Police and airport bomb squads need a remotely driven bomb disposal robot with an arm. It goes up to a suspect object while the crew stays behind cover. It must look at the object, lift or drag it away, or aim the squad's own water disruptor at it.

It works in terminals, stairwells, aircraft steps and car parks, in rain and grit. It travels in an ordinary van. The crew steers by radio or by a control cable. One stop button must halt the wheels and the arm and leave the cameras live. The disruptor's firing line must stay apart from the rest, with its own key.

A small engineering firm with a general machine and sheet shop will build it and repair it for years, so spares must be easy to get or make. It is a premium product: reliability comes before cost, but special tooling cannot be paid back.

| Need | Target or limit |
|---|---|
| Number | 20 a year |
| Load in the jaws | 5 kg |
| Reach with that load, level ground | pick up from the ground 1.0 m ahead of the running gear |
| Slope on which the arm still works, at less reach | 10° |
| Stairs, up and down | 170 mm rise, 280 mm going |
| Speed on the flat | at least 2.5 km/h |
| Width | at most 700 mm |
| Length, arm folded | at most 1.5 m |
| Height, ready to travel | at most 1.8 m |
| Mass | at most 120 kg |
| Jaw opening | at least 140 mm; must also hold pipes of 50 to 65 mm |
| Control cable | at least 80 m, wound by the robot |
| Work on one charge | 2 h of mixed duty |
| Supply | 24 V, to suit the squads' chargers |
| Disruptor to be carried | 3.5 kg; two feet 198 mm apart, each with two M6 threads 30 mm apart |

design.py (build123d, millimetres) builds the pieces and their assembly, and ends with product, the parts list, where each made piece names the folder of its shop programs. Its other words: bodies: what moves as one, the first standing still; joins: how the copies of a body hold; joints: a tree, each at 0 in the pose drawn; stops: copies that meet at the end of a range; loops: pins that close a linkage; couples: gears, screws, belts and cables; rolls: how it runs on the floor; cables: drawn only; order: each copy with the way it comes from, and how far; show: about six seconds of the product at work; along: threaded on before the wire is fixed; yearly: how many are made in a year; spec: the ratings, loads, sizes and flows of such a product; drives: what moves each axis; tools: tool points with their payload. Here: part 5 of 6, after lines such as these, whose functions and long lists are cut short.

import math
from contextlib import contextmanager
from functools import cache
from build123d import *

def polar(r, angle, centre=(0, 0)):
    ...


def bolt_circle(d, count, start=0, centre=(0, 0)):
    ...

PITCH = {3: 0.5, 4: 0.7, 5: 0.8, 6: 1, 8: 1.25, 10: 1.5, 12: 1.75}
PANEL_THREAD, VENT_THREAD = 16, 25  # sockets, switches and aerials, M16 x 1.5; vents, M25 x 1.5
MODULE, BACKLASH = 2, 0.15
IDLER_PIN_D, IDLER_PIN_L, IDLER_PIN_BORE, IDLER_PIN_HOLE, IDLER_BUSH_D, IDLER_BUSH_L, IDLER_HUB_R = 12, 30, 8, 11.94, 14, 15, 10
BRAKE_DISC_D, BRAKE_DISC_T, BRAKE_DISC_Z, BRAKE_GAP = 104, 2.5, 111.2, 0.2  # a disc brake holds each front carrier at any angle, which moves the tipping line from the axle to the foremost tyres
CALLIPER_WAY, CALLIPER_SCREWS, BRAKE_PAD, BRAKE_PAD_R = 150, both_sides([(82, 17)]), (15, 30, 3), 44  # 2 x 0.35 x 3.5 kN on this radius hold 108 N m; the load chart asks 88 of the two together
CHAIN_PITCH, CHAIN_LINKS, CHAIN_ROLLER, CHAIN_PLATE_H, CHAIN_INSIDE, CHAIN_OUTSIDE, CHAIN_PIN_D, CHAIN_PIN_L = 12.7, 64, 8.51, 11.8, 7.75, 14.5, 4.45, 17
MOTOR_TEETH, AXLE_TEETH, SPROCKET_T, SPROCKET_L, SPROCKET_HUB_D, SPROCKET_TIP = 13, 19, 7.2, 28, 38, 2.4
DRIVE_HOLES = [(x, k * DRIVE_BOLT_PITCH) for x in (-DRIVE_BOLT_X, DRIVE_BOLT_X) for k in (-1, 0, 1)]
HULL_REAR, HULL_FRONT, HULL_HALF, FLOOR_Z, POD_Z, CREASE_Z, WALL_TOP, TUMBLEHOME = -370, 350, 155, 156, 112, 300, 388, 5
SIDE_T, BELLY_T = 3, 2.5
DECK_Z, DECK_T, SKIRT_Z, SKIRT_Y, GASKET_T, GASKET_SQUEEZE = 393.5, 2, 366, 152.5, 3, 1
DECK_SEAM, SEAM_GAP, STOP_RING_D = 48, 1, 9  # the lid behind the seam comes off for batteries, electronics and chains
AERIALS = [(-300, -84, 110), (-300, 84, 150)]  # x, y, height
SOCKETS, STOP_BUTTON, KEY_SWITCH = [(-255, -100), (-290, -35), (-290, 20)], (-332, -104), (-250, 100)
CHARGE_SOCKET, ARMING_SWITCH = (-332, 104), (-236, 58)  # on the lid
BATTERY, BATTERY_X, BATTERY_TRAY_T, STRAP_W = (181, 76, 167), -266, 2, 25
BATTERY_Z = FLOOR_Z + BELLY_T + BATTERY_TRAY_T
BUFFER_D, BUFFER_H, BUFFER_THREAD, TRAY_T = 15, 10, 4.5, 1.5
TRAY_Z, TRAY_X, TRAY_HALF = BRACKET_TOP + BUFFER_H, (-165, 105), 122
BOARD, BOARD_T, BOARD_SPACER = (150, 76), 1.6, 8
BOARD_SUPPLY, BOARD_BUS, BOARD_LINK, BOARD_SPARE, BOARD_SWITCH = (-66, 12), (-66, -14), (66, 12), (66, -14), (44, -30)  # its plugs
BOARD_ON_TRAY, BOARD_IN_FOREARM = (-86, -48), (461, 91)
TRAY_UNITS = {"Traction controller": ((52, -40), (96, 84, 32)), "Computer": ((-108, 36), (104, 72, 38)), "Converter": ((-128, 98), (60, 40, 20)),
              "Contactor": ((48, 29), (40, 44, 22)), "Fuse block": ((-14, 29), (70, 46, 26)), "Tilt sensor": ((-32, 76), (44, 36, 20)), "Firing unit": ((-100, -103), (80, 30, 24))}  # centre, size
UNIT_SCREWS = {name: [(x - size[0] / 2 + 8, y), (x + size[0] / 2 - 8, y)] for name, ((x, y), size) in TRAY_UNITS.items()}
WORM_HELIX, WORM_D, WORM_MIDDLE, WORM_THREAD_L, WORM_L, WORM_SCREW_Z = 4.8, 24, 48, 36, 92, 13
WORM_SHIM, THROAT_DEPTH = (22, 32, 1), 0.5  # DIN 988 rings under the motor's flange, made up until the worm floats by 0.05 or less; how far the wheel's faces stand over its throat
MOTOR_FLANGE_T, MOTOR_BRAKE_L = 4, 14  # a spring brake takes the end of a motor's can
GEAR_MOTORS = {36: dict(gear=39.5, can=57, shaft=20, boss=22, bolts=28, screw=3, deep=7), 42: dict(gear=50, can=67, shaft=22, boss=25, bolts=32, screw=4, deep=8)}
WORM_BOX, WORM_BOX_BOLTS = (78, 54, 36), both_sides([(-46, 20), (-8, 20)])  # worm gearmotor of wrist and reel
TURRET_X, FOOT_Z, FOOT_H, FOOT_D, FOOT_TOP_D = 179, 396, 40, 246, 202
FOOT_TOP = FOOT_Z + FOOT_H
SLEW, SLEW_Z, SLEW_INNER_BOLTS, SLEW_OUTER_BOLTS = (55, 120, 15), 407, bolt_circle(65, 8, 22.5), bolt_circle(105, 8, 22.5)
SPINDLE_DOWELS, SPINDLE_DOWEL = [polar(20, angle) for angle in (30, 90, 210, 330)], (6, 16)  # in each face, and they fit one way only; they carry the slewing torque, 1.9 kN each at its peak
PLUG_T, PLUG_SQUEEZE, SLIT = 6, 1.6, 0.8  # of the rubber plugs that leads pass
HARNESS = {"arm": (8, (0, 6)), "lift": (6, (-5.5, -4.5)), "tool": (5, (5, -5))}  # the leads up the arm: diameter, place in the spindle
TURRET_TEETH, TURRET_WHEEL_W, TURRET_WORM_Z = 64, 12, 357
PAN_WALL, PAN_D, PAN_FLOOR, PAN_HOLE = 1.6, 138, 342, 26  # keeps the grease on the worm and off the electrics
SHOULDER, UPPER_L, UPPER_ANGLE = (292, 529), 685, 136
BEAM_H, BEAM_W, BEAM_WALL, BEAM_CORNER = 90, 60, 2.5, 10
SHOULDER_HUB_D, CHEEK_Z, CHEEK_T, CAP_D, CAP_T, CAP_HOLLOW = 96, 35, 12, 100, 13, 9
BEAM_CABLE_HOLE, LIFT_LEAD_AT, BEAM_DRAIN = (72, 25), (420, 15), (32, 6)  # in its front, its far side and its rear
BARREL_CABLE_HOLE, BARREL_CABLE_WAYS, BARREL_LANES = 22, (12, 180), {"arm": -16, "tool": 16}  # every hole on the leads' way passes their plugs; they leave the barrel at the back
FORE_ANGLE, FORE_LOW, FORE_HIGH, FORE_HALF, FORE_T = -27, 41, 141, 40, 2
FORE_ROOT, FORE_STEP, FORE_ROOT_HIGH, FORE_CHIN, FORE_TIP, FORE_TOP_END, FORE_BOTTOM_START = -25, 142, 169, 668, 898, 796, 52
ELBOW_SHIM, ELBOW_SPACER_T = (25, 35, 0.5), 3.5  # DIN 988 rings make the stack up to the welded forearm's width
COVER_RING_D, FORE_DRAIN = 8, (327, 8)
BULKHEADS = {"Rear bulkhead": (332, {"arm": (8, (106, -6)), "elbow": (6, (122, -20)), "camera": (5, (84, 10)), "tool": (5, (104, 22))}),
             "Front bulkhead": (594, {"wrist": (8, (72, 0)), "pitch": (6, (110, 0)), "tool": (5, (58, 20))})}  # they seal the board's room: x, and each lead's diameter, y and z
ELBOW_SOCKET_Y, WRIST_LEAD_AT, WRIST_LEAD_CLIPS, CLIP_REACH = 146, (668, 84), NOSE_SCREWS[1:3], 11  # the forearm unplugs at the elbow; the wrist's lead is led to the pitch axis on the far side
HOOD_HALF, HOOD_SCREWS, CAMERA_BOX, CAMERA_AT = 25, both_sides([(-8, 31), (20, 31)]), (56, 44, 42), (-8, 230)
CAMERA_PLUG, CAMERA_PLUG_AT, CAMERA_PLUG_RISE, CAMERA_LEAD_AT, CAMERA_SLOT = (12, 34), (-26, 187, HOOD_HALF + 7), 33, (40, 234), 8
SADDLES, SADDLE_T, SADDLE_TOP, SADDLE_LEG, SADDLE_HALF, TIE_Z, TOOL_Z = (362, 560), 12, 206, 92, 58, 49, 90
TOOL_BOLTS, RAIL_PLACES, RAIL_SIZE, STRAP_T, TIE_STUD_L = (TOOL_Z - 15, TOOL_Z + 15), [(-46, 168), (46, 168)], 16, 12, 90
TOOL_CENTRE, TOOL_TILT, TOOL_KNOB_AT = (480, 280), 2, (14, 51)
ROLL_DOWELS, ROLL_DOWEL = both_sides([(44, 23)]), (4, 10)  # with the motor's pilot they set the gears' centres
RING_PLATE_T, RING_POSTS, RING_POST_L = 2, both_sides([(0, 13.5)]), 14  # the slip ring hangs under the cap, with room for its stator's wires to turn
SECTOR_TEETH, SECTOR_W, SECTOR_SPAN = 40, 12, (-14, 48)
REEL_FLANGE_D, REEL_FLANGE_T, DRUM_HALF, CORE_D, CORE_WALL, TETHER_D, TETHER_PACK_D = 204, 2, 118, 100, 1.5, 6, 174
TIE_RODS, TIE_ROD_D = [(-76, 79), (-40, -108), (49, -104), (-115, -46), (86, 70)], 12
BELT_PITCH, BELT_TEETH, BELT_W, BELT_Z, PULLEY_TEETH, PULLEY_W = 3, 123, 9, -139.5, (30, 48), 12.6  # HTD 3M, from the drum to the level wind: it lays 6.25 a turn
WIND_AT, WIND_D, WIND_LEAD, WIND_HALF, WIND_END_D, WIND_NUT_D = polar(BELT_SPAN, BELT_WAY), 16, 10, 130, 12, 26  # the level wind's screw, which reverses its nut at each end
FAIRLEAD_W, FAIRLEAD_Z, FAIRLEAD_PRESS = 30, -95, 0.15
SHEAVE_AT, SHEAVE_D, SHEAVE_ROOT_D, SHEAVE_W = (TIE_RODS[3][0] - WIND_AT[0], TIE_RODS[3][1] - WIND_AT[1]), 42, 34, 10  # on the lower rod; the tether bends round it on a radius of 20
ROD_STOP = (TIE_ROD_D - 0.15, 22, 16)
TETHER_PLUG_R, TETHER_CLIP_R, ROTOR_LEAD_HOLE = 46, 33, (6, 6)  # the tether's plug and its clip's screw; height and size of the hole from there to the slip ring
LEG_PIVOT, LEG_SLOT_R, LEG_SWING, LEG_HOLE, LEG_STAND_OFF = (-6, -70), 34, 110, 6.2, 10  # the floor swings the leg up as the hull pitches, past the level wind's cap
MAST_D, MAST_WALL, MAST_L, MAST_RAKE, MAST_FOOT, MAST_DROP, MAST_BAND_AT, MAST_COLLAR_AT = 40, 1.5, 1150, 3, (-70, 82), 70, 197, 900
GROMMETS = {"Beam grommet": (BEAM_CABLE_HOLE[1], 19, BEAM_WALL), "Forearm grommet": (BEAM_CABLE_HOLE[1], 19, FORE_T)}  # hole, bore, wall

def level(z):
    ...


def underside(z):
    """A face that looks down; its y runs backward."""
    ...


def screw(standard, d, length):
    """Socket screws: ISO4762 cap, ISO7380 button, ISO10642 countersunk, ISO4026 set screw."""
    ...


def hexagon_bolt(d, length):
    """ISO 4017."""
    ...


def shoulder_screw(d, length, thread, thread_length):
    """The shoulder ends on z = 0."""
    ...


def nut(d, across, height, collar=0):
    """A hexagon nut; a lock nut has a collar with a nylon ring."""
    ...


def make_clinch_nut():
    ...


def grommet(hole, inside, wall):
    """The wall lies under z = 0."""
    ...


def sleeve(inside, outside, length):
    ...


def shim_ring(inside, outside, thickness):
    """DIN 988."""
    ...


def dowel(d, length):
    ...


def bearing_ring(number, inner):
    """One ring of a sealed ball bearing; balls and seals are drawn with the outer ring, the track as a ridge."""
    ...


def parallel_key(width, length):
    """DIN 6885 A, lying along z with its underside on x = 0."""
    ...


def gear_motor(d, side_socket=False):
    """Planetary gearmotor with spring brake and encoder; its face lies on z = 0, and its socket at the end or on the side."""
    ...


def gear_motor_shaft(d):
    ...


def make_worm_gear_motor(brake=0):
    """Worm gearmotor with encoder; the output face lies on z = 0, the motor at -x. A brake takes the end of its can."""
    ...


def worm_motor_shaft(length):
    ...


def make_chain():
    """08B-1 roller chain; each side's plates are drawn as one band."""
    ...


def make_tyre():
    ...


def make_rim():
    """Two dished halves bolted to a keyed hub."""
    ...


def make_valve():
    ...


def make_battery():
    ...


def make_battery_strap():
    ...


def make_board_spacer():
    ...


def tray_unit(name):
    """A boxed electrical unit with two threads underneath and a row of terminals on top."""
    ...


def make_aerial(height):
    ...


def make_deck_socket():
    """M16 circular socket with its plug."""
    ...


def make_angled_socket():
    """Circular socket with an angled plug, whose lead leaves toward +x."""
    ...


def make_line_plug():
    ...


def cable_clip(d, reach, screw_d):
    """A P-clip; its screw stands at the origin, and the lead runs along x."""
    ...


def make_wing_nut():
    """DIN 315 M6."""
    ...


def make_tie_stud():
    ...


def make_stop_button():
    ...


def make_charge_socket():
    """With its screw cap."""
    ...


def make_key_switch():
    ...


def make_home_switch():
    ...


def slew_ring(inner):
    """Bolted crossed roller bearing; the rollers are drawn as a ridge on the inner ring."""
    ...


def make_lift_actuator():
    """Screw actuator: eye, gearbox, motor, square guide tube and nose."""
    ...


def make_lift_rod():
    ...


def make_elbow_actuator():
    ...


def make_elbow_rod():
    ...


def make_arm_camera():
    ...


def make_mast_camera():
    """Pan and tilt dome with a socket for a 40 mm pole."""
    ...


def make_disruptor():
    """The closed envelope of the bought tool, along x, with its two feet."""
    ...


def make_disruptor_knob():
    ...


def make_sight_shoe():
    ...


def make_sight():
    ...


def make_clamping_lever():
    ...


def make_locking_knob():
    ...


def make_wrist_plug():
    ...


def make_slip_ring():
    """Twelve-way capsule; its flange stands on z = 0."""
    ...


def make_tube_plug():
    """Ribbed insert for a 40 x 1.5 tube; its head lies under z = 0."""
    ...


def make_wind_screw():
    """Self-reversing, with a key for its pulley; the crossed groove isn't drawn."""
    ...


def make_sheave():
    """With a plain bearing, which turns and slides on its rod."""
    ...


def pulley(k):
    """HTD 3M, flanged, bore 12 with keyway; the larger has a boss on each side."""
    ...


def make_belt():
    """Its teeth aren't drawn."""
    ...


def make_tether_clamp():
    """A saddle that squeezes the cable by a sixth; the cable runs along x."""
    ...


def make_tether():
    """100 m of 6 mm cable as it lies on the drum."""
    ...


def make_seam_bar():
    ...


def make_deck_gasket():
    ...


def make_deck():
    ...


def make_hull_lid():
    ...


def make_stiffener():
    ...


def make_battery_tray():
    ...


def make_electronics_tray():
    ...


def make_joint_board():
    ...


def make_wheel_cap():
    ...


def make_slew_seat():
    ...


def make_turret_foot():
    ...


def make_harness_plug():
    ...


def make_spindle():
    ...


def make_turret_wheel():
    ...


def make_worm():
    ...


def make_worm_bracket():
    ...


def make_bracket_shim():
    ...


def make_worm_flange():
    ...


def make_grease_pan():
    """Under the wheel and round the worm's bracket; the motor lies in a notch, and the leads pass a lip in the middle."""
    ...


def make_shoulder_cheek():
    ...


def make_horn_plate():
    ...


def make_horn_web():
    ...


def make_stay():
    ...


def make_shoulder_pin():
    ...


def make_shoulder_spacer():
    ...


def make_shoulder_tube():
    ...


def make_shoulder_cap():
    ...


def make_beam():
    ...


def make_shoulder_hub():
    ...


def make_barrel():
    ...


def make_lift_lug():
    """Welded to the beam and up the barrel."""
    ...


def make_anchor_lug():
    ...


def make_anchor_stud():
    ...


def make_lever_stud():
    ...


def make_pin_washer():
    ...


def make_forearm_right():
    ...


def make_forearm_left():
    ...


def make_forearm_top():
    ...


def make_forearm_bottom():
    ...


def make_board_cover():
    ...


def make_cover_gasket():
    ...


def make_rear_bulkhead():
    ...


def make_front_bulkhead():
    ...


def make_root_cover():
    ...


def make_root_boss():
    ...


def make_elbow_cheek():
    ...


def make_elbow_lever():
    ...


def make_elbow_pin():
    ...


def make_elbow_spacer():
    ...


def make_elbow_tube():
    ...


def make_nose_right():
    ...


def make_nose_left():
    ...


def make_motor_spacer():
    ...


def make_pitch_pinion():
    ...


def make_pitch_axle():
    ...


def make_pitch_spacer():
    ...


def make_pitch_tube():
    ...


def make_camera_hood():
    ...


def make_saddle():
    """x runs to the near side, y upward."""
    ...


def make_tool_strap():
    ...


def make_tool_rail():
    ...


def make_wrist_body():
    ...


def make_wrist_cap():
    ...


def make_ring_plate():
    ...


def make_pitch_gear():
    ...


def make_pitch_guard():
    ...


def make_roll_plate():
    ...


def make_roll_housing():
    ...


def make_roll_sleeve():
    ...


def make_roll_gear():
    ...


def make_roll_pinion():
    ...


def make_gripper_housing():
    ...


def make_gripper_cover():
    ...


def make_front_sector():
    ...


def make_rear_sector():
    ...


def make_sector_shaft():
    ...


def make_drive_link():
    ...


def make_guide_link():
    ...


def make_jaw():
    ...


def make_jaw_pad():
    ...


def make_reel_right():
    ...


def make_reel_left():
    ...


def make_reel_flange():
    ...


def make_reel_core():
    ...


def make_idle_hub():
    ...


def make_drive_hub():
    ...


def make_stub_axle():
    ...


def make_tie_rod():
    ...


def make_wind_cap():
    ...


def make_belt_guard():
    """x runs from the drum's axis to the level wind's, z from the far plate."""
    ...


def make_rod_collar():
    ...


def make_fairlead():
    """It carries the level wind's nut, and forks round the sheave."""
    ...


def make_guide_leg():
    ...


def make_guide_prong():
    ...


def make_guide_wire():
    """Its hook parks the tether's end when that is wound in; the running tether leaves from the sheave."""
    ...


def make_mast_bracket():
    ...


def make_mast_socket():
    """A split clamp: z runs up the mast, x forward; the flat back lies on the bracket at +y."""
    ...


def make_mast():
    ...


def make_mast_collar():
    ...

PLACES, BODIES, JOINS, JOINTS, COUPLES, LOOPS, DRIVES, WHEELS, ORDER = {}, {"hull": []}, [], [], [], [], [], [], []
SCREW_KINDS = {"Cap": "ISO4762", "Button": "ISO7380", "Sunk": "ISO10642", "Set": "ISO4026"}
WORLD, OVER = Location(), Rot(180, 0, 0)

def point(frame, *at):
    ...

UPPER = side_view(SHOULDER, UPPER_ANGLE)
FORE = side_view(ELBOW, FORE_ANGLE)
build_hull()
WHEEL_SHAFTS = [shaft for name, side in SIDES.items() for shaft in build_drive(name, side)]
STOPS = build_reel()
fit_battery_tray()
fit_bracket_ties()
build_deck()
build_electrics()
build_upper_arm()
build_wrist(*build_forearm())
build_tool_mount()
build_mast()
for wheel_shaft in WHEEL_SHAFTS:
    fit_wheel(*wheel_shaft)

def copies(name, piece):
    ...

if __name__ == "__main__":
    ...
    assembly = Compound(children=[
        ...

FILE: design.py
        *copies("Chain", make_chain()),  # Chain
        *copies("Reel left", make_reel_left()),  # Reel left
        *copies("Reel motor", make_worm_gear_motor()),  # Reel motor
        *copies("Reel motor shaft", worm_motor_shaft(40)),  # Reel motor shaft
        *copies("Reel core", make_reel_core()),  # Reel core
        *copies("Drive hub", make_drive_hub()),  # Drive hub
        *copies("Reel flange", make_reel_flange()),  # Reel flange
        *copies("Idle hub", make_idle_hub()),  # Idle hub
        *copies("Lead sleeve", sleeve(4, ROTOR_LEAD_HOLE[1] - 0.1, 7)),  # Lead sleeve
        *copies("Tether clamp", make_tether_clamp()),  # Tether clamp
        *copies("Hexagon bolt", hexagon_bolt(4, 16)),  # Hexagon bolt
        *copies("Tether plug", make_line_plug()),  # Tether plug
        *copies("Plug clip", cable_clip(CAMERA_PLUG[0], TETHER_PLUG_R - TETHER_CLIP_R, 4)),  # Plug clip
        *copies("Tether", make_tether()),  # Tether
        *copies("Tie rod", make_tie_rod()),  # Tie rod
        *copies("Wind cap", make_wind_cap()),  # Wind cap
        *copies("Wind screw", make_wind_screw()),  # Wind screw
        *copies("Wind nut", sleeve(WIND_D + 0.1, WIND_NUT_D, FAIRLEAD_W)),  # Wind nut
        *copies("Drum pulley", pulley(0)),  # Drum pulley
        *copies("Wind pulley", pulley(1)),  # Wind pulley
        *copies("Belt", make_belt()),  # Belt
        *copies("Belt guard", make_belt_guard()),  # Belt guard
        *copies("Fairlead", make_fairlead()),  # Fairlead
        *copies("Sheave", make_sheave()),  # Sheave
        *copies("Rod stop", sleeve(*ROD_STOP)),  # Rod stop
        *copies("Rod collar", make_rod_collar()),  # Rod collar
        *copies("Reel right", make_reel_right()),  # Reel right
        *copies("Mast bracket", make_mast_bracket()),  # Mast bracket
        *copies("Lock nut M8", nut(8, 13, 6.8, 2.4)),  # Lock nut M8
        *copies("Pin washer", make_pin_washer()),  # Pin washer
        *copies("Stub axle", make_stub_axle()),  # Stub axle
        *copies("Slip ring", make_slip_ring()),  # Slip ring
        *copies("Guide leg", make_guide_leg()),  # Guide leg
        *copies("Guide wire", make_guide_wire()),  # Guide wire
        *copies("Guide prong", make_guide_prong()),  # Guide prong
        *copies("Leg spacer", sleeve(LEG_HOLE, 12, LEG_STAND_OFF)),  # Leg spacer
        *copies("Leg pin", shoulder_screw(6, 15, 5, 9.5)),  # Leg pin
        *copies("Battery tray", make_battery_tray()),  # Battery tray
        *copies("Lock nut M5", nut(5, 8, 4.7, 1.5)),  # Lock nut M5
        *copies("Stop ring", sleeve(5.3, STOP_RING_D, GASKET_T - GASKET_SQUEEZE)),  # Stop ring
        *copies("Deck", make_deck()),  # Deck
        *copies("Deck gasket", make_deck_gasket()),  # Deck gasket
        *copies("Seam bar", make_seam_bar()),  # Seam bar
        *copies("Stiffener", make_stiffener()),  # Stiffener
        *copies("Slew seat", make_slew_seat()),  # Slew seat
        *copies("Turret foot", make_turret_foot()),  # Turret foot
        *copies("Horn plate", make_horn_plate()),  # Horn plate
        *copies("Horn web", make_horn_web()),  # Horn web
        *copies("Shoulder cheek", make_shoulder_cheek()),  # Shoulder cheek
        *copies("Harness plug", make_harness_plug()),  # Harness plug
        *copies("Slew bearing outer", slew_ring(False)),  # Slew bearing outer
        *copies("Slew bearing inner", slew_ring(True)),  # Slew bearing inner
        *copies("Home switch", make_home_switch()),  # Home switch
        *copies("Spindle", make_spindle()),  # Spindle
        *copies("Spindle dowel", dowel(*SPINDLE_DOWEL)),  # Spindle dowel
        *copies("Turret wheel", make_turret_wheel()),  # Turret wheel
        *copies("Home flag", dowel(6, 18)),  # Home flag
        *copies("Worm bracket", make_worm_bracket()),  # Worm bracket
        *copies("Bracket shim", make_bracket_shim()),  # Bracket shim
        *copies("Bracket dowel", dowel(6, 18)),  # Bracket dowel
        *copies("Worm", make_worm()),  # Worm
        *copies("Worm shim", shim_ring(*WORM_SHIM)),  # Worm shim
        *copies("Worm flange", make_worm_flange()),  # Worm flange
        *copies("Grease pan", make_grease_pan()),  # Grease pan
        *copies("Turret motor", gear_motor(42)),  # Turret motor
        *copies("Turret motor shaft", gear_motor_shaft(42)),  # Turret motor shaft
        *copies("Electronics tray", make_electronics_tray()),  # Electronics tray
        *copies("Traction controller", tray_unit("Traction controller")),  # Traction controller
        *copies("Computer", tray_unit("Computer")),  # Computer
        *copies("Converter", tray_unit("Converter")),  # Converter
        *copies("Contactor", tray_unit("Contactor")),  # Contactor
        *copies("Fuse block", tray_unit("Fuse block")),  # Fuse block
        *copies("Tilt sensor", tray_unit("Tilt sensor")),  # Tilt sensor
        *copies("Firing unit", tray_unit("Firing unit")),  # Firing unit
        *copies("Joint board", make_joint_board()),  # Joint board
        *copies("Board spacer", make_board_spacer()),  # Board spacer
        *copies("Battery", make_battery()),  # Battery
        *copies("Battery strap", make_battery_strap()),  # Battery strap
        *copies("Hull lid", make_hull_lid()),  # Hull lid
        *copies("Short aerial", make_aerial(AERIALS[0][2])),  # Short aerial
        *copies("Long aerial", make_aerial(AERIALS[1][2])),  # Long aerial
        *copies("Stop button", make_stop_button()),  # Stop button
        *copies("Charge socket", make_charge_socket()),  # Charge socket
        *copies("Arming switch", make_key_switch()),  # Arming switch
        *copies("Deck socket", make_deck_socket()),  # Deck socket
        *copies("Beam", make_beam()),  # Beam
        *copies("Shoulder hub", make_shoulder_hub()),  # Shoulder hub
        *copies("Barrel", make_barrel()),  # Barrel
        *copies("Lift lug", make_lift_lug()),  # Lift lug
        *copies("Anchor lug", make_anchor_lug()),  # Anchor lug
        *copies("Beam grommet", grommet(*GROMMETS["Beam grommet"])),  # Beam grommet
        *copies("Cable sleeve", sleeve(16, BARREL_CABLE_HOLE - 0.1, 7)),  # Cable sleeve
        *copies("Anchor stud", make_anchor_stud()),  # Anchor stud
        *copies("Shoulder spacer", make_shoulder_spacer()),  # Shoulder spacer
        *copies("Shoulder tube", make_shoulder_tube()),  # Shoulder tube
        *copies("Shoulder pin", make_shoulder_pin()),  # Shoulder pin
        *copies("Shoulder cap", make_shoulder_cap()),  # Shoulder cap
        *copies("Lift actuator", make_lift_actuator()),  # Lift actuator
        *copies("Lift rod", make_lift_rod()),  # Lift rod
        *copies("Clevis pin 40", shoulder_screw(12, 40, 10, 16)),  # Clevis pin 40
        *copies("Lock nut M10", nut(10, 16, 8.4, 3)),  # Lock nut M10
        *copies("Stay", make_stay()),  # Stay
        *copies("Clevis pin 45", shoulder_screw(12, 45, 10, 16)),  # Clevis pin 45
        *copies("Forearm left", make_forearm_left()),  # Forearm left
        *copies("Root cover", make_root_cover()),  # Root cover
        *copies("Clinch nut", make_clinch_nut()),  # Clinch nut
        *copies("Root boss", make_root_boss()),  # Root boss
        *copies("Forearm top", make_forearm_top()),  # Forearm top
        *copies("Forearm bottom", make_forearm_bottom()),  # Forearm bottom
        *copies("Forearm right", make_forearm_right()),  # Forearm right
        *copies("Rear bulkhead", make_rear_bulkhead()),  # Rear bulkhead

        *copies("Front bulkhead", make_front_bulkhead()),  # Front bulkhead
        *copies("Elbow socket", make_angled_socket()),  # Elbow socket
        *copies("Tool socket", make_angled_socket()),  # Tool socket
        *copies("Cover gasket", make_cover_gasket()),  # Cover gasket
        *copies("Cover stop ring", sleeve(4.3, COVER_RING_D, GASKET_T - GASKET_SQUEEZE)),  # Cover stop ring
        *copies("Board cover", make_board_cover()),  # Board cover
        *copies("Nose right", make_nose_right()),  # Nose right
        *copies("Motor spacer", make_motor_spacer()),  # Motor spacer
        *copies("Pitch motor", make_worm_gear_motor(MOTOR_BRAKE_L)),  # Pitch motor
        *copies("Pitch motor shaft", worm_motor_shaft(12.5)),  # Pitch motor shaft
        *copies("Pitch pinion", make_pitch_pinion()),  # Pitch pinion
        *copies("Nose left", make_nose_left()),  # Nose left
        *copies("Forearm grommet", grommet(*GROMMETS["Forearm grommet"])),  # Forearm grommet
        *copies("Cable clip", cable_clip(8, CLIP_REACH, 5)),  # Cable clip
        *copies("Elbow spacer", make_elbow_spacer()),  # Elbow spacer
        *copies("Elbow shim", shim_ring(*ELBOW_SHIM)),  # Elbow shim
        *copies("Elbow tube", make_elbow_tube()),  # Elbow tube
        *copies("Elbow pin", make_elbow_pin()),  # Elbow pin
        *copies("Elbow cheek", make_elbow_cheek()),  # Elbow cheek
        *copies("Elbow lever", make_elbow_lever()),  # Elbow lever
        *copies("Lever stud", make_lever_stud()),  # Lever stud
        *copies("Elbow actuator", make_elbow_actuator()),  # Elbow actuator
        *copies("Elbow rod", make_elbow_rod()),  # Elbow rod
        *copies("Camera hood", make_camera_hood()),  # Camera hood
        *copies("Arm camera", make_arm_camera()),  # Arm camera
        *copies("Camera plug", make_line_plug()),  # Camera plug
        *copies("Wrist body", make_wrist_body()),  # Wrist body
        *copies("Roll plate", make_roll_plate()),  # Roll plate
        *copies("Roll motor", gear_motor(36, True)),  # Roll motor
        *copies("Roll motor shaft", gear_motor_shaft(36)),  # Roll motor shaft
        *copies("Roll pinion", make_roll_pinion()),  # Roll pinion
        *copies("Gripper housing", make_gripper_housing()),  # Gripper housing
        *copies("Sector shaft", make_sector_shaft()),  # Sector shaft
        *copies("Front sector", make_front_sector()),  # Front sector
        *copies("Rear sector", make_rear_sector()),  # Rear sector
        *copies("Roll sleeve", make_roll_sleeve()),  # Roll sleeve
        *copies("Grip motor", gear_motor(36)),  # Grip motor
        *copies("Grip motor shaft", gear_motor_shaft(36)),  # Grip motor shaft
        *copies("Gripper cover", make_gripper_cover()),  # Gripper cover
        *copies("Drive link", make_drive_link()),  # Drive link
        *copies("Washer M5", sleeve(5.3, 15, 1.2)),  # Washer M5
        *copies("Jaw", make_jaw()),  # Jaw
        *copies("Jaw pad", make_jaw_pad()),  # Jaw pad
        *copies("Guide link", make_guide_link()),  # Guide link
        *copies("Link pin", shoulder_screw(6, 5, 5, 9.5)),  # Link pin
        *copies("Roll housing", make_roll_housing()),  # Roll housing
        *copies("Roll dowel", dowel(*ROLL_DOWEL)),  # Roll dowel
        *copies("Roll gear", make_roll_gear()),  # Roll gear
        *copies("Wrist cap", make_wrist_cap()),  # Wrist cap
        *copies("Ring plate", make_ring_plate()),  # Ring plate
        *copies("Ring post", nut(3, 5.5, RING_POST_L)),  # Ring post
        *copies("Wrist plug", make_wrist_plug()),  # Wrist plug
        *copies("Pitch guard", make_pitch_guard()),  # Pitch guard
        *copies("Pitch spacer", make_pitch_spacer()),  # Pitch spacer
        *copies("Pitch tube", make_pitch_tube()),  # Pitch tube
        *copies("Pitch gear", make_pitch_gear()),  # Pitch gear
        *copies("Pitch axle", make_pitch_axle()),  # Pitch axle
        *copies("Washer M6", sleeve(6.4, 18, 1.6)),  # Washer M6
        *copies("Saddle", make_saddle()),  # Saddle
        *copies("Tool rail", make_tool_rail()),  # Tool rail
        *copies("Disruptor", make_disruptor()),  # Disruptor
        *copies("Disruptor knob", make_disruptor_knob()),  # Disruptor knob
        *copies("Sight shoe", make_sight_shoe()),  # Sight shoe
        *copies("Sight", make_sight()),  # Sight
        *copies("Tool strap", make_tool_strap()),  # Tool strap
        *copies("Tie stud", make_tie_stud()),  # Tie stud
        *copies("Wing nut", make_wing_nut()),  # Wing nut
        *copies("Clamping lever", make_clamping_lever()),  # Clamping lever
        *copies("Mast socket", make_mast_socket()),  # Mast socket
        *copies("Locking knob", make_locking_knob()),  # Locking knob
        *copies("Mast", make_mast()),  # Mast
        *copies("Tube plug", make_tube_plug()),  # Tube plug
        *copies("Mast collar", make_mast_collar()),  # Mast collar
        *copies("Mast band", sleeve(MAST_D, MAST_D + 3, 8)),  # Mast band
        *copies("Mast camera", make_mast_camera()),  # Mast camera
        *copies("Tyre", make_tyre()),  # Tyre
        *copies("Rim", make_rim()),  # Rim
        *copies("Valve", make_valve()),  # Valve
        *copies("Wheel cap", make_wheel_cap()),  # Wheel cap
        *copies("Bearing 6002 inner", bearing_ring("6002", True)),  # Bearing 6002 inner
        *copies("Bearing 6002 outer", bearing_ring("6002", False)),  # Bearing 6002 outer
        *copies("Bearing 6004 inner", bearing_ring("6004", True)),  # Bearing 6004 inner
        *copies("Bearing 6004 outer", bearing_ring("6004", False)),  # Bearing 6004 outer
        *copies("Bearing 6007 inner", bearing_ring("6007", True)),  # Bearing 6007 inner
        *copies("Bearing 6007 outer", bearing_ring("6007", False)),  # Bearing 6007 outer
        *copies("Bearing 6205 inner", bearing_ring("6205", True)),  # Bearing 6205 inner
        *copies("Bearing 6205 outer", bearing_ring("6205", False)),  # Bearing 6205 outer
        *copies("Bearing 6804 inner", bearing_ring("6804", True)),  # Bearing 6804 inner
        *copies("Bearing 6804 outer", bearing_ring("6804", False)),  # Bearing 6804 outer
        *copies("Bearing 6810 inner", bearing_ring("6810", True)),  # Bearing 6810 inner
        *copies("Bearing 6810 outer", bearing_ring("6810", False)),  # Bearing 6810 outer
        *copies("Bearing 6901 inner", bearing_ring("6901", True)),  # Bearing 6901 inner
        *copies("Bearing 6901 outer", bearing_ring("6901", False)),  # Bearing 6901 outer
        *copies("Bearing 6910 inner", bearing_ring("6910", True)),  # Bearing 6910 inner
        *copies("Bearing 6910 outer", bearing_ring("6910", False)),  # Bearing 6910 outer
        *copies("Bearing 7000 inner", bearing_ring("7000", True)),  # Bearing 7000 inner
        *copies("Bearing 7000 outer", bearing_ring("7000", False)),  # Bearing 7000 outer
        *copies("Bearing 7002 inner", bearing_ring("7002", True)),  # Bearing 7002 inner
        *copies("Bearing 7002 outer", bearing_ring("7002", False)),  # Bearing 7002 outer
        *copies("Button screw M3x5", screw("ISO7380", 3, 5)),  # Button screw M3x5
        *copies("Button screw M3x6", screw("ISO7380", 3, 6)),  # Button screw M3x6
        *copies("Button screw M3x8", screw("ISO7380", 3, 8)),  # Button screw M3x8
        *copies("Button screw M4x8", screw("ISO7380", 4, 8)),  # Button screw M4x8
        *copies("Button screw M4x10", screw("ISO7380", 4, 10)),  # Button screw M4x10
        *copies("Button screw M4x12", screw("ISO7380", 4, 12)),  # Button screw M4x12
        *copies("Button screw M5x6", screw("ISO7380", 5, 6)),  # Button screw M5x6
        *copies("Button screw M5x8", screw("ISO7380", 5, 8)),  # Button screw M5x8
        *copies("Button screw M5x10", screw("ISO7380", 5, 10)),  # Button screw M5x10
        *copies("Button screw M5x12", screw("ISO7380", 5, 12)),  # Button screw M5x12
        *copies("Button screw M6x12", screw("ISO7380", 6, 12)),  # Button screw M6x12
        *copies("Button screw M6x16", screw("ISO7380", 6, 16)),  # Button screw M6x16
        *copies("Button screw M6x25", screw("ISO7380", 6, 25)),  # Button screw M6x25
        *copies("Button screw M8x16", screw("ISO7380", 8, 16)),  # Button screw M8x16
        *copies("Button screw M8x25", screw("ISO7380", 8, 25)),  # Button screw M8x25
        *copies("Cap screw M3x8", screw("ISO4762", 3, 8)),  # Cap screw M3x8
        *copies("Cap screw M3x10", screw("ISO4762", 3, 10)),  # Cap screw M3x10
        *copies("Cap screw M4x5", screw("ISO4762", 4, 5)),  # Cap screw M4x5
        *copies("Cap screw M4x8", screw("ISO4762", 4, 8)),  # Cap screw M4x8
        *copies("Cap screw M4x12", screw("ISO4762", 4, 12)),  # Cap screw M4x12
        *copies("Cap screw M5x8", screw("ISO4762", 5, 8)),  # Cap screw M5x8
        *copies("Cap screw M5x14", screw("ISO4762", 5, 14)),  # Cap screw M5x14
        *copies("Cap screw M5x16", screw("ISO4762", 5, 16)),  # Cap screw M5x16
        *copies("Cap screw M5x40", screw("ISO4762", 5, 40)),  # Cap screw M5x40
        *copies("Cap screw M5x80", screw("ISO4762", 5, 80)),  # Cap screw M5x80
        *copies("Cap screw M6x10", screw("ISO4762", 6, 10)),  # Cap screw M6x10
        *copies("Cap screw M6x12", screw("ISO4762", 6, 12)),  # Cap screw M6x12
        *copies("Cap screw M6x14", screw("ISO4762", 6, 14)),  # Cap screw M6x14
        *copies("Cap screw M6x16", screw("ISO4762", 6, 16)),  # Cap screw M6x16
        *copies("Cap screw M6x20", screw("ISO4762", 6, 20)),  # Cap screw M6x20
        *copies("Cap screw M6x30", screw("ISO4762", 6, 30)),  # Cap screw M6x30
        *copies("Cap screw M6x60", screw("ISO4762", 6, 60)),  # Cap screw M6x60
        *copies("Cap screw M8x30", screw("ISO4762", 8, 30)),  # Cap screw M8x30
        *copies("Set screw M4x5", screw("ISO4026", 4, 5)),  # Set screw M4x5
        *copies("Set screw M4x6", screw("ISO4026", 4, 6)),  # Set screw M4x6
        *copies("Set screw M5x5", screw("ISO4026", 5, 5)),  # Set screw M5x5
        *copies("Set screw M5x8", screw("ISO4026", 5, 8)),  # Set screw M5x8
        *copies("Set screw M6x6", screw("ISO4026", 6, 6)),  # Set screw M6x6
        *copies("Set screw M6x8", screw("ISO4026", 6, 8)),  # Set screw M6x8
        *copies("Set screw M6x16", screw("ISO4026", 6, 16)),  # Set screw M6x16
        *copies("Sunk screw M3x8", screw("ISO10642", 3, 8)),  # Sunk screw M3x8
        *copies("Sunk screw M3x10", screw("ISO10642", 3, 10)),  # Sunk screw M3x10
        *copies("Sunk screw M3x12", screw("ISO10642", 3, 12)),  # Sunk screw M3x12
        *copies("Sunk screw M4x10", screw("ISO10642", 4, 10)),  # Sunk screw M4x10
        *copies("Sunk screw M4x12", screw("ISO10642", 4, 12)),  # Sunk screw M4x12
        *copies("Sunk screw M4x14", screw("ISO10642", 4, 14)),  # Sunk screw M4x14
        *copies("Sunk screw M5x12", screw("ISO10642", 5, 12)),  # Sunk screw M5x12
        *copies("Sunk screw M5x14", screw("ISO10642", 5, 14)),  # Sunk screw M5x14
        *copies("Sunk screw M5x16", screw("ISO10642", 5, 16)),  # Sunk screw M5x16
        *copies("Sunk screw M5x25", screw("ISO10642", 5, 25)),  # Sunk screw M5x25
        *copies("Sunk screw M6x16", screw("ISO10642", 6, 16)),  # Sunk screw M6x16
        *copies("Sunk screw M8x16", screw("ISO10642", 8, 16)),  # Sunk screw M8x16
        *copies("Sunk screw M8x20", screw("ISO10642", 8, 20)),  # Sunk screw M8x20
        *copies("Sunk screw M8x25", screw("ISO10642", 8, 25)),  # Sunk screw M8x25
        *copies("Sunk screw M8x40", screw("ISO10642", 8, 40)),  # Sunk screw M8x40
        *copies("Key 4x8", parallel_key(4, 8)),  # Key 4x8
        *copies("Key 5x12", parallel_key(5, 12)),  # Key 5x12
        *copies("Key 5x20", parallel_key(5, 20)),  # Key 5x20
        *copies("Key 6x25", parallel_key(6, 25)),  # Key 6x25
        *copies("Key switch", make_key_switch()),  # Key switch
    ])

# ---------------------------------------------------------------- the product

SHEET, ALLOY, STRONG_ALLOY, STEEL, GEAR_STEEL, STAINLESS = "aluminium 5052-H32", "aluminium 6061-T6", "aluminium 7075-T6", "steel C45", "alloy steel 42CrMo4", "stainless steel 303"
GREY, DARK, OLIVE, ORANGE, BLACK, PLUM, BARE = "#a3abb2 paint", "#4b4d4e paint", "#76776a paint", "#e8792b paint", "#1d1c1e paint", "#372e34 paint", "aluminium"
MADE = {
    (SHEET, GREY): ["Left side", "Right side", "Belly", "Rim frame", "Hull lug", "Deck", "Hull lid", "Axle plate", "Forearm left", "Forearm right", "Forearm top", "Forearm bottom", "Root cover", "Board cover"],
    (SHEET, BARE): ["Motor bracket", "Bracket tie", "Battery tray", "Electronics tray", "Ring plate"],
    (SHEET, PLUM): ["Reel flange"],
    (ALLOY, PLUM): ["Reel left", "Reel right"],
    (SHEET, DARK): ["Wrist cap"],
    (ALLOY, GREY): ["Side bracket", "Turret foot", "Shoulder cheek", "Horn plate", "Horn web", "Shoulder cap", "Beam", "Shoulder hub", "Barrel", "Lift lug", "Anchor lug", "Root boss",
                    "Elbow cheek", "Elbow lever", "Nose left", "Nose right", "Mast bracket", "Mast socket"],
    (ALLOY, "#59616a paint"): ["Carrier case", "Carrier lid"],
    (ALLOY, BARE): ["Stiffener", "Seam bar", "Axle housing", "Wheel cap", "Slew seat", "Spindle", "Worm bracket", "Worm flange", "Motor spacer", "Reel core", "Idle hub", "Drive hub"],
    (ALLOY, DARK): ["Wrist body", "Gripper housing", "Gripper cover"],
    (ALLOY, OLIVE): ["Roll plate", "Roll housing", "Jaw"],
    (ALLOY, ORANGE): ["Saddle", "Tool strap", "Tool rail"],
    (ALLOY, BLACK): ["Mast", "Mast collar"],
    (ALLOY, "black anodised aluminium"): ["Tie rod", "Wind cap"],
    (ALLOY, "#6a3f5c paint"): ["Pitch guard"],
    (STRONG_ALLOY, BARE): ["Carrier hub", "Brake hub", "Roll sleeve", "Pitch gear", "Shoulder pin", "Shoulder spacer", "Shoulder tube", "Elbow pin", "Elbow tube", "Pitch tube"],
    (STRONG_ALLOY, "black anodised aluminium"): ["Pin washer"],
    ("case-hardening steel 16MnCr5", "steel"): ["Sun gear", "Idler", "Wheel shaft"],
    (GEAR_STEEL, "steel"): ["Sun shaft", "Idler pin", "Worm", "Pitch pinion", "Roll gear", "Roll pinion", "Sector shaft"],
    (STEEL, "blackened steel"): ["Anchor stud", "Lever stud", "Elbow spacer", "Pitch axle", "Pitch spacer"],
    (STAINLESS, "stainless steel"): ["Side bar", "Stub axle"],
    ("mild steel S235", "#b9ae78 zinc"): ["Stay"],
    ("structural steel S355", GREY): ["Guide leg", "Guide wire", "Guide prong"],
    ("structural steel S355", OLIVE): ["Guide link"],
    (GEAR_STEEL, OLIVE): ["Drive link"],
    ("stainless steel 420", "stainless steel"): ["Brake disc"],
    ("stainless steel 304", "stainless steel"): ["Bracket shim"],
    ("acetal (POM)", "white plastic"): ["Rod collar"],
    ("acetal (POM)", "black plastic"): ["Fairlead"],
    ("PA12", "black plastic"): ["Camera hood", "Grease pan", "Belt guard"],
    ("rubber EPDM", "black rubber"): ["Harness plug", "Rear bulkhead", "Front bulkhead"],
    ("foam", "black rubber"): ["Deck gasket", "Cover gasket"],
    ("rubber CR", "black rubber"): ["Jaw pad"],
    ("FR4", "green plastic"): ["Joint board"],
}


def tapped(d, plane, points, depth, pitch=None, male=False):
    """Threads of a bought part that run from a face into it."""
    return [{"male": male, "d": d, "pitch": pitch or PITCH[d], "from": point(plane.location, x, y, 0), "to": point(plane.location, x, y, -depth)} for x, y in points]


def bought(name, grams, finish="steel", material="steel", threads=()):
    return {"bought": name, "grams": grams, "finish": finish, "material": material, **({"threads": list(threads)} if threads else {})}


def on_panel(name, grams, finish, neck=14):
    return bought(name, grams, finish, "brass", tapped(PANEL_THREAD, Plane.XY, [(0, 0)], neck, 1.5, True))


def planetary(name, d, rating, grams):
    size = GEAR_MOTORS[d]
    unit = f"planetary gear motor {d} mm 24 V {rating} with multi-turn absolute encoder"
    return {f"{name} motor": bought(unit, grams, threads=tapped(size["screw"], Plane.XY, bolt_circle(size["bolts"], 4, 45), size["deep"])), f"{name} motor shaft": bought(unit, 12)}


def worm_geared(name, rating, grams=620):
    unit = f"worm gear motor 24 V {rating} with multi-turn absolute encoder"
    threads = tapped(5, Plane.XY, WORM_BOX_BOLTS, 10) + tapped(5, underside(-WORM_BOX[2]), WORM_BOX_BOLTS, 10)
    return {f"{name} motor": bought(unit, grams, "#3a3a3c paint", "aluminium", threads), f"{name} motor shaft": bought(unit, 40)}


def boxed(name, unit, grams):
    (x, _), _ = TRAY_UNITS[name]
    return {name: bought(unit, grams, "black plastic", "aluminium", tapped(4, underside(0), [(sx - x, 0) for sx, _ in UNIT_SCREWS[name]], 8))}


WHEEL, DRIVE_UNIT, SLEW_UNIT = "pneumatic wheel 200 x 76 with keyed hub 16", "right-angle gear motor 24 V 350 W 80:1 with spring brake and encoder", "crossed roller bearing 55 x 120 x 15, bolted, sealed"
LIFT_UNIT, ELBOW_UNIT = (f"linear actuator 24 V {rating} with side motor, brake, end switches and potentiometer" for rating in ("6000 N 7 mm/s", "4000 N 10 mm/s"))
TOOL_UNIT = "recoilless water disruptor with sight, closed unit"
WIND_UNIT = f"self-reversing lead screw {WIND_D} x {WIND_LEAD}, travel {2 * WIND_HALF - FAIRLEAD_W}, with follower nut"
SPROCKET_THREAD = tapped(6, Plane.YZ.offset(SPROCKET_HUB_D / 2), [(0, SPROCKET_L / 2)], 6.2)
BRAKE_UNIT = "parking brake calliper with gear motor 24 V 1.5 A, 3.5 kN, self-locking, for a 2.5 mm disc, with position switch"
WORM_WHEEL = f"worm wheel, throated, CuSn12, module {MODULE} for a {WORM_D} mm worm"
SPECIAL_BEARINGS = {"6810": ("thin section bearing 50 x 65 x 7, radial, 6.1 kN", 32, 20), "6910": ("sealed ball bearing 6910, 50 x 72 x 12, radial, 11.7 kN", 84, 48),
                    "7000": ("angular contact ball bearing 7000 AC, 10 x 26 x 8, 5 kN of thrust", 13, 6), "7002": ("angular contact ball bearing 7002 AC, 15 x 32 x 9, 8 kN of thrust", 20, 11)}  # grams of each ring
TOOL_FEET = Plane((0, 0, 0), polar(1, -TOOL_TILT) + (0,), polar(1, -90 - TOOL_TILT) + (0,)).offset(TOOL_CENTRE[1] - SADDLE_TOP)
BOUGHT = {
    "Tyre": bought(WHEEL, 620, "#2b2927 rubber", "rubber"), "Rim": bought(WHEEL, 260, "#cdd1d3 paint", "aluminium"), "Valve": bought(WHEEL, 8, "black rubber", "rubber"),
    "Drive motor": bought(DRIVE_UNIT, 3900, "#3a3a3c paint", "aluminium", tapped(6, Plane.XY, DRIVE_HOLES, 14)), "Drive shaft": bought(DRIVE_UNIT, 200),
    "Sprocket": bought(f"sprocket 08B-1, {AXLE_TEETH} teeth, bore 20 with keyway", 340, threads=SPROCKET_THREAD),
    "Twin sprocket": bought(f"sprocket for two chains 08B-1, {MOTOR_TEETH} teeth, bore 20 with keyway", 260, threads=SPROCKET_THREAD),
    "Chain": bought(f"roller chain 08B-1, {CHAIN_LINKS} links", 560, "blackened steel"),
    "Wear strip": bought("nylon wear strip 40 x 42 x 1", 2, "white plastic", "PA6"),
    "Carrier brake": bought(BRAKE_UNIT, 340, "#3a3a3c paint", "aluminium", tapped(8, level(HULL_HALF - SIDE_T - BRAKE_DISC_Z), CALLIPER_SCREWS, 13)), "Brake pad": bought(BRAKE_UNIT, 10),
    "Turret wheel": bought(f"{WORM_WHEEL}, {TURRET_TEETH} teeth, supplied bored and drilled", 615, "bronze", "phosphor bronze"),
    **{f"{end} sector": bought(f"{WORM_WHEEL}, {SECTOR_TEETH} teeth, supplied as a {end.lower()} sector, bore 16 H7 with keyway", 170, "bronze", "phosphor bronze") for end in ("Front", "Rear")},
    **{name: bought("shim ring {} x {} x {}, steel, DIN 988".format(*size), grams) for name, size, grams in (("Worm shim", WORM_SHIM, 3.3), ("Elbow shim", ELBOW_SHIM, 1.8))},
    "V-ring": bought("V-ring V-75A NBR", 7, "black rubber", "rubber NBR"), "Lid seal": bought("O-ring 283 x 1.5 NBR", 2, "black rubber", "rubber NBR"),
    "Circlip": {**bought("external circlip DIN 471 50 x 2", 10, "blackened steel", "spring steel"), "flexible": True},
    "Shaft seal": bought("shaft seal DIN 3760 A 20 x 35 x 7 NBR", 8, "black rubber", "rubber NBR"),
    "Home flag": {"bought": "ISO2338 6x18"}, "Bracket dowel": {"bought": "ISO2338 6x18"},
    "Spindle dowel": {"bought": "ISO2338 {}x{}".format(*SPINDLE_DOWEL)}, "Roll dowel": {"bought": "ISO2338 {}x{}".format(*ROLL_DOWEL)}, "Hexagon bolt": {"bought": "ISO4017 M4x16"},
    "Idler bush": bought(f"wrapped composite bush {IDLER_PIN_D} x {IDLER_BUSH_D} x {IDLER_BUSH_L}", 4.6, "tin-plated steel", "mild steel strip with sintered bronze and PTFE lining"),
    "Battery": bought("sealed lead-acid battery 12 V 22 Ah with carrying strap", 6000, "black plastic", "ABS"),
    "Battery strap": bought("webbing strap 25 mm with cam buckle", 60, "black fabric", "fabric"),
    "Buffer": bought("rubber buffer 15 x 10, two M4 sockets", 6, "black rubber", "rubber", tapped(4, level(BUFFER_H), [(0, 0)], BUFFER_THREAD) + tapped(4, underside(0), [(0, 0)], BUFFER_THREAD)),
    "Board spacer": bought("hexagon standoff M3 x 8", 1.3, "brass", "brass", tapped(3, level(BOARD_SPACER), [(0, 0)], BOARD_SPACER)),
    "Ring post": bought(f"hexagon standoff M3 x {RING_POST_L}", 2.3, "brass", "brass", tapped(3, level(RING_POST_L), [(0, 0)], RING_POST_L)),
    **boxed("Traction controller", "motor controller 24 V 2 x 40 A with brake outputs and CAN", 320), **boxed("Computer", "embedded computer 12 V 10 W with radio, tether modem and CAN", 380),
    **boxed("Converter", "DC converter 24 V to 12 V 5 A", 90), **boxed("Contactor", "contactor 24 V 100 A", 180), **boxed("Fuse block", "fuse block, six separate ways, with 60 A, two 20 A, 10 A, 5 A and 3 A blade fuses", 150),
    **boxed("Tilt sensor", "two-axis tilt sensor 24 V 1 W with CAN", 50), **boxed("Firing unit", "isolated tool relay unit 24 V 2 A with CAN, output shorted while unpowered", 90),
    "Short aerial": on_panel("stub aerial 2.4 GHz", 30, "black plastic"), "Long aerial": on_panel("stub aerial 868 MHz", 36, "black plastic"),
    "Deck socket": on_panel("M16 circular socket with plug, 8 ways, 5 A", 40, "black plastic"), "Stop button": on_panel("emergency stop button 24 V 3 A", 45, "#b3261e plastic"),
    "Key switch": on_panel("key switch 16 mm 24 V 5 A", 40, "black plastic"), "Charge socket": on_panel("M12 power socket with cap, 12 A", 25, "black plastic"),
    "Arming switch": on_panel("key switch 16 mm 24 V 5 A, two poles, with a key of its own", 40, "black plastic"), "Front camera": on_panel("bullet camera 12 V 1 W IP67", 60, "black plastic"),
    "Vent": bought("hooded vent M25 x 1.5 with gauze, 3.1 cm2 free, IP54", 10, "black plastic", "PA6", tapped(VENT_THREAD, Plane.XY, [(0, 0)], 10, 1.5, True)),
    "Vent nut": bought("panel nut M25 x 1.5", 3, "black plastic", "PA6", tapped(VENT_THREAD, level(5), [(0, 0)], 5, 1.5)),
    "Panel nut": bought("panel nut M16 x 1.5", 6, "brass", "brass", tapped(PANEL_THREAD, level(5), [(0, 0)], 5, 1.5)),
    "Stop ring": bought("aluminium round spacer M5 x 2, plain, outside 9", 0.2, BARE, "aluminium"), "Clinch nut": {"bought": "CLINCH M4"},
    "Cover stop ring": bought("aluminium round spacer M4 x 2, plain, outside 8", 0.2, BARE, "aluminium"),
    **{name: {**bought(f"rubber grommet for a {hole} mm hole, {hole} x {inside}, {wall} mm panel", hole / 8, "black rubber", "rubber"), "flexible": True} for name, (hole, inside, wall) in GROMMETS.items()},
    "Lead sleeve": bought("rubber cable sleeve 4 x 6 x 7", 0.2, "black rubber", "rubber CR"),
    "Cable sleeve": bought("slit rubber cable sleeve 16 x 22 x 7", 1.5, "black rubber", "rubber CR"),
    "Home switch": bought("inductive proximity switch 12 V", 15, "black plastic", "ABS"),
    "Slew bearing outer": bought(SLEW_UNIT, 631), "Slew bearing inner": bought(SLEW_UNIT, 369, threads=tapped(5, level(SLEW[2]), SLEW_INNER_BOLTS, SLEW[2])),
    **planetary("Turret", 42, "2.8 A 110 rpm 2.7 N m, spring brake 3 N m at the output,", 750), **planetary("Roll", 36, "1.5 A 60 rpm 3 N m, spring brake 6 N m at the output,", 440), **planetary("Grip", 36, "1.5 A 60 rpm 3 N m, spring brake 6 N m at the output, end socket,", 440),
    **worm_geared("Pitch", "2 A 10 rpm 14 N m, self-locking, spring brake 16 N m at the output,", 660), **worm_geared("Reel", "3 A 155 rpm 2.5 N m, three starts,"),
    "Lift actuator": bought(LIFT_UNIT, 2100, "#8b8d84 paint", "aluminium"), "Lift rod": bought(LIFT_UNIT, 600, "chrome"),
    "Elbow actuator": bought(ELBOW_UNIT, 1700, "#55585a paint", "aluminium"), "Elbow rod": bought(ELBOW_UNIT, 350, "chrome"),
    **{f"Clevis pin {length}": bought(f"shoulder screw ISO 7379 12 x {length} M10", length + 20, threads=tapped(10, Plane.XY, [(0, 0)], 16, male=True)) for length in (40, 45)},
    "Link pin": bought("precision shoulder screw 6 x 5 M5", 5, threads=tapped(5, Plane.XY, [(0, 0)], 9.5, male=True)),
    "Leg pin": bought("precision shoulder screw 6 x 15 M5", 7, threads=tapped(5, Plane.XY, [(0, 0)], 9.5, male=True)),
    "Leg spacer": bought(f"aluminium round spacer M6 x {LEG_STAND_OFF}, plain, outside 12", 2.2, BARE, "aluminium"),
    **{f"Lock nut M{d}": {"bought": f"ISO7040 M{d}"} for d in (5, 8, 10)},
    "Washer M5": bought("large washer ISO 7093 M5", 1.5), "Washer M6": bought("large washer ISO 7093 M6", 2.8),
    "Arm camera": bought("zoom camera 12 V 4 W IP67", 190, "black plastic", "aluminium", tapped(4, underside(-CAMERA_BOX[2] / 2), [(14, 0), (42, 0)], 8)),
    "Mast camera": bought("pan and tilt dome camera 12 V 8 W IP67", 520, "black plastic", "aluminium", tapped(6, Plane.YZ.offset(27), [(0, -15)], 6.9)),
    "Disruptor": bought(TOOL_UNIT, 3300, "#55524b paint", "aluminium", tapped(6, TOOL_FEET, [(x - TOOL_CENTRE[0], z - TOOL_Z) for x in SADDLES for z in TOOL_BOLTS], 14)),
    "Disruptor knob": bought(TOOL_UNIT, 120, BARE, "aluminium"), "Sight shoe": bought(TOOL_UNIT, 40, "#d99a6a paint", "aluminium"), "Sight": bought(TOOL_UNIT, 50, "#4a3a2e paint", "aluminium"),
    "Clamping lever": bought("clamping lever M6 x 20", 35, "#777b7d paint", "zinc", tapped(6, Plane.XY, [(0, 0)], 20, male=True)),
    "Locking knob": bought("star knob 25 M6 x 22", 12, "black plastic", "PA6", tapped(6, Plane.XY, [(0, 0)], 22, male=True)),
    "Wrist plug": bought("M16 circular socket with plug, 19 ways, 3 A", 40, "#b8324a plastic", "brass", tapped(PANEL_THREAD, Plane.XY, [(0, 0)], 4, 1.5, True)),
    "Tube plug": bought("ribbed tube plug 40 x 1.5", 6, "black plastic", "LDPE"),
    "Slip ring": bought("capsule slip ring, 12 ways, 2 A", 12, "black plastic", "ABS"),
    "Tether": bought("tether cable 6 mm, 100 m", 3200, "#7a3f6c rubber", "rubber"),
    "Wind screw": bought(WIND_UNIT, 400, "blackened steel", "stainless steel"), "Wind nut": bought(WIND_UNIT, 25, "black plastic", "acetal (POM)"),
    "Drum pulley": bought(f"timing pulley HTD 3M, {PULLEY_TEETH[0]} teeth, 9 mm belt, bore 12 with keyway", 17, BARE, "aluminium"),
    "Wind pulley": bought(f"timing pulley HTD 3M, {PULLEY_TEETH[1]} teeth, 9 mm belt, bore 12 with keyway", 28, "white plastic", "acetal (POM)"),
    "Belt": {**bought(f"timing belt HTD 3M, {BELT_W} wide, endless, {BELT_PITCH * BELT_TEETH} long, {BELT_TEETH} teeth", 7, "black rubber", "rubber"), "flexible": True},
    "Sheave": bought(f"cable sheave {SHEAVE_D} x {SHEAVE_W} for 6 mm cable, with plain bearing, bore {TIE_ROD_D}", 14, "black plastic", "acetal (POM)"),
    "Rod stop": bought("nylon push-on collar for a 12 mm rod, 22 x 16", 5, "white plastic", "PA6"), "Plug clip": bought("P-clip 12 mm for M4", 1, "black plastic", "PA6"),
    "Tether plug": bought("in-line circular plug and socket 12 mm, 8 ways, IP67, field-wired", 18, "black plastic", "brass"), "Tether clamp": bought("saddle clamp for 6 mm cable, two M4 screws", 3, BARE, "aluminium"),
    "Elbow socket": on_panel("M16 hybrid socket with angled plug, 4 ways of 14 A and 6 of 2 A, IP67", 55, "black plastic"),
    "Tool socket": on_panel("M16 circular socket with angled plug, 2 ways, 5 A, IP67, keyed apart", 45, "black plastic"),
    "Camera plug": bought("in-line circular plug and socket 12 mm, 4 ways, IP67", 18, "chrome", "brass"), "Cable clip": bought("P-clip 8 mm for M5", 1, "black plastic", "PA6"),
    "Tie stud": {"bought": f"ROD M6x{TIE_STUD_L}"}, "Wing nut": {"bought": "DIN315 M6"}, "Mast band": bought("cable tie 8 x 200", 2, "black plastic", "PA6"),
    **{name: {"bought": f"BEARING {name.split()[1]}"} for name in PLACES if name.startswith("Bearing") and name.split()[1] not in SPECIAL_BEARINGS},
    **{f"Bearing {number} {ring}": bought(name, grams) for number, (name, *rings) in SPECIAL_BEARINGS.items() for ring, grams in zip(("outer", "inner"), rings)},
    **{name: {"bought": f"{SCREW_KINDS[name.split()[0]]} {name.split()[2]}"} for name in PLACES if " screw " in name},
    **{f"Key {width}x{length}": bought(f"parallel key DIN 6885 A {width} x {width} x {length}", round(width * width * length * 0.0075, 1)) for width, length in ((4, 8), (5, 12), (5, 20), (6, 25))},
}


def cable(d, finish, *legs):
    """Each leg is a body, a frame and points in it; the cable runs smoothly through them all."""
    points = [(body, point(frame, *at)) for body, frame, *spots in legs for at in spots]
    through = []
    for k, (body, at) in enumerate(points):
        way = sum(((Vector(points[j + 1][1]) - Vector(points[j][1])).normalized() for j in (k - 1, k) if 0 <= j < len(points) - 1), Vector())
        through.append([body, at, [round(v, 3) for v in way.normalized()]])
    return {"d": d, "finish": finish, "through": through}


def in_hull(*spots):
    return ("hull", WORLD, *spots)


def terminal(unit, along):
    """The two last points of a lead that comes down on a unit of the tray."""
    (x, y), size = TRAY_UNITS[unit]
    return [(x + along, y, TRAY_Z + TRAY_T + size[2] + rise) for rise in (16, 0)]


def on_board(seat, plug):
    """The two last points of a lead whose cores go into a plug."""
    return [(seat[0] + plug[0], seat[1] + plug[1], seat[2] + BOARD_SPACER + BOARD_T + rise) for rise in (22, 0)]


def under_deck(at, neck=14):
    return [(*at, DECK_Z - neck - drop) for drop in (14, 0)]


def over_deck(at):
    return [(*at, DECK_Z + 48 + rise) for rise in (0, 16)]


def post(y):
    return [(BATTERY_X + BATTERY[0] / 2 - 16, y, BATTERY_Z + BATTERY[2] + 6 + rise) for rise in (0, 16)]


def lane(name, scale=1):
    return [scale * v for v in HARNESS[name][1]]


def up_the_arm(name):
    """Under the grease pan, up the spindle, forward between the horn plates, and round under the shoulder's hub into the beam.
    This way is longest with the arm stowed; as the arm goes forward the lead unwinds from the hub."""
    d, (x, y) = HARNESS[name]
    side, (up, across) = {"arm": 6.5, "lift": -1.5, "tool": -8}[name], lane(name, 0.7)
    hub = [(*polar(SHOULDER_HUB_D / 2 + 6, angle), -side) for angle in (120, 165, 210, 250)]
    return [in_hull((128 + x, -64 + y, 322 + x), (146 + x, -42 + y, 304), (172 + x, -10 + y, 310), (TURRET_X + x, y, PAN_FLOOR - 4)),
            ("turret", WORLD, (TURRET_X + x, y, 390), (TURRET_X + x, y, FOOT_TOP - 9), (TURRET_X + x, y, FOOT_TOP), (TURRET_X + 14 + x, side, FOOT_TOP + 26 - x), (232, side, 472)),
            ("turret", UPPER, *hub),
            ("upper arm", UPPER, (22, -78 - up, -side), (56 + up, -72 - up, -across), (BEAM_CABLE_HOLE[0] + up, -BEAM_H / 2, -across), (92 + up, -14 + up, -across), (150, up, -2 * across))]


def through_the_barrel(name):
    """The loop to the forearm's socket is a third longer than the widest span between the two."""
    z, centre = BARREL_LANES[name], (UPPER_L, 0)
    inward, outward_ = BARREL_CABLE_WAYS[::-1]
    return [("upper arm", UPPER, (520, -6, z), *[(*polar(r, angle, centre), z) for r, angle in ((90, inward + 6), (60, inward), (42, 152), (37, 96), (42, 40), (60, outward_))]),
            ("forearm", FORE, (-92, 12, z), (-110, 44, z), (-90, 74, z), (-56, 88, z), (FORE_ROOT - 17, ELBOW_SOCKET_Y - 24, z))]


def through(bulkhead_, lead):
    """Three points from the rear to the front of a bulkhead."""
    x, leads = BULKHEADS[bulkhead_ + " bulkhead"]
    return [(x + PLUG_T / 2 + step_, *leads[lead][1]) for step_ in (-16, 0, 16)]

def behind_socket(lead):
    """From the back of a socket at the elbow, between the root bosses."""
    z = BARREL_LANES[lead]
    return [(FORE_ROOT + 14, ELBOW_SOCKET_Y, z), (20, ELBOW_SOCKET_Y - 6, z), (112, 106, z)]


def on_pitch_clip(k):
    x, y = WRIST_LEAD_CLIPS[k]
    return [(x + step_, y - CLIP_REACH, -FORE_HALF - 5) for step_ in (-8, 8)]


HULL_BOARD, ARM_BOARD = (*BOARD_ON_TRAY, TRAY_Z + TRAY_T), (*BOARD_IN_FOREARM, FORE_T - FORE_HALF)
RED, JET, PURPLE = "#8c1f2a rubber", "black rubber", "#9a4a7c rubber"
SPIRAL = [(*polar(MAST_D / 2 + 3.2 + 5.5 * (z > 860) + 1.5 * (z < 230), -35 + 360 * (z - 205) / 228), z) for z in range(110, 1040, 38)]
HARNESS_FORK = (50, -98, 358)
TETHER_FACE = DRUM_HALF + REEL_FLANGE_T
LIFT_CASE, ELBOW_CASE = PLACES["Lift actuator"][0], PLACES["Elbow actuator"][0]

# Supply. Two 12 V, 22 Ah batteries in series; 10 mm2 leads through the 60 A fuse and the contactor to the traction controller, whose minus terminal is the common return.
# 24 V switched: traction controller (two drive motors of 18 A, 36 A peak, with their brakes and encoders, by one lead each), and each joint board by a 20 A blade fuse and 2.5 mm2 cores of its own.
# 24 V, 5 A fuse, key switch: the converter, and the contactor's coil, which the stop button and the computer's watchdog open. The charge socket has the 10 A fuse.
# 24 V switched, 3 A fuse, arming switch: the firing unit, and nothing else. Its isolated pair of cores runs to the tool, apart from both boards; with that key out the pair is shorted, and the robot still drives.
# 12 V, 5 A from the converter: computer, cameras and home switch stay live after a stop.
# The boards' channels give 8 A each; currents are rated and peak, and each board holds its sum under 18 A.
# Every thin core that a board feeds has a resettable fuse on the board: 0.5 A for each motor plug's brake and for the spare plug, 1.1 A for the camera.
# Hull board, 15.1 A rated: turret motor (2.8 and 5.4 A, and 0.3 A for its brake), lift actuator (6 and 7.6 A, with brake, end switches and potentiometer, by its lead up the arm), reel motor (3 and 7.2 A, by two 5 A ways of a deck socket to a pole),
# both carrier brakes (1.5 A each while they go on or off, with their switches), home switch, and the tilt sensor on its spare plug.
# Arm board, 11.2 A rated and 17 A peak, fed by the harness through two 14 A ways of the elbow socket to a pole: elbow actuator (5 and 6.4 A, with brake, end switches and potentiometer), pitch motor (2 and 3.4 A),
# roll motor and grip motor (1.5 and 3 A each, by two 3 A ways of the wrist plug to a pole; the grip motor's go on by three 2 A ways of the slip ring). The brakes of pitch, roll and grip motor take 0.3 A each.
# The wrist plug's 19 ways are eight for the two motors, eight for their encoders and three for their brakes, which share a return; the slip ring's twelve are six for the grip motor, four for its encoder and two for its brake.
# Each motor's lead has its encoder's cores. The encoders are absolute over many turns and the actuators have potentiometers, so every axis knows its angle after a stop, without homing; the home switch only checks the turret's.
# Computer: CAN to the controller, the boards and the firing unit, both aerials, the three cameras, and the tether through the reel's slip ring. It stops the robot with five turns of tether left on the drum.
# It works out the centre of mass from the axes' angles and the tilt sensor, with 5 kg in the jaws, and stops any move that would bring it within 40 of a tipping line.
# The front carriers stay free while the centre of mass is 40 or more behind their axle, which it is in every pose with empty jaws; for a load further out the robot stands, and their brakes go on.
# That gives, on the level, the whole reach of 1.87 m within 40 degrees of ahead and 0.8 m abeam; on a 10 degree slope, 1.5 m ahead and 0.4 m abeam.
# Stairs and banks: the hull hinges on the rear axle, and a rear cluster tumbles only if the centre of mass leads that axle by 207. Stowed it leads by 283 on the level and by less than 207 from 17 degrees on.
# So from 10 degrees of pitch the drive runs only with the arm in STAIR_POSE, brakes off, the shoulder going on forward by as much as the hull pitches: 460 on the level, 330 at 32 degrees, 295 at 38.
# The suns' torque is held under 0.85 x weight x lead, 268 N m at 38 degrees against the 221 that tumbling asks, so the drive stalls before the front lifts. It goes up forward and comes down in reverse.
# Leads to a switch, a socket or the computer have both their cores in one sheath.
CABLES = [
    cable(7, JET, in_hull(*post(-13), (-212, -10, 364), (-212, 10, 364), *post(13)[::-1])),
    cable(7, RED, in_hull(*post(63), (-160, 62, 372), (-76, 44, 374), *terminal("Fuse block", -24))),
    cable(7, RED, in_hull(*terminal("Fuse block", 24)[::-1], (24, 29, 368), *terminal("Contactor", -10))),
    cable(7, RED, in_hull(*terminal("Contactor", 10)[::-1], (42, -6, 374), *terminal("Traction controller", -36))),
    cable(7, JET, in_hull(*post(-63), (-160, -66, 374), (0, -56, 376), *terminal("Traction controller", -24))),
    cable(5, RED, in_hull(*terminal("Contactor", 3)[::-1], (28, 40, 372), *terminal("Fuse block", 15))),
    cable(4, RED, in_hull(*terminal("Fuse block", 8)[::-1], (-30, 4, 368), (-120, -24, 364), *on_board(HULL_BOARD, BOARD_SUPPLY))),
    cable(4, JET, in_hull(*terminal("Traction controller", -12)[::-1], (10, -74, 370), (-120, -56, 362), *on_board(HULL_BOARD, BOARD_SUPPLY))),
    cable(4, RED, in_hull(*terminal("Fuse block", 3)[::-1], (-8, -20, 372), (6, -84, 364), HARNESS_FORK)),  # the harness forks to its fuse and to the return
    cable(4, JET, in_hull(*terminal("Traction controller", -30)[::-1], (22, -66, 374), (30, -90, 364), HARNESS_FORK)),
    cable(4, RED, in_hull(*terminal("Fuse block", -6)[::-1], (-50, 52, 378), (-110, 70, 378), (-170, 84, 372), (-222, 94, 344), *under_deck((KEY_SWITCH[0] + 4, KEY_SWITCH[1] - 3), 34))),
    cable(4, RED, in_hull(*under_deck((KEY_SWITCH[0] - 4, KEY_SWITCH[1] + 3), 34)[::-1], (-230, 112, 336), (-170, 108, 362), *terminal("Converter", 0))),
    cable(4, JET, in_hull(*terminal("Converter", 10)[::-1], (-70, 70, 368), (-20, -8, 376), *terminal("Traction controller", -18))),
    cable(4, RED, in_hull(*under_deck(CHARGE_SOCKET)[::-1], (-300, 104, 348), (-240, 82, 366), (-160, 50, 381), (-60, 30, 380), *terminal("Fuse block", -14))),
    cable(4, JET, in_hull(*under_deck((CHARGE_SOCKET[0], CHARGE_SOCKET[1] - 5))[::-1], (-322, 60, 346), (-240, -50, 362), *post(-63)[::-1])),
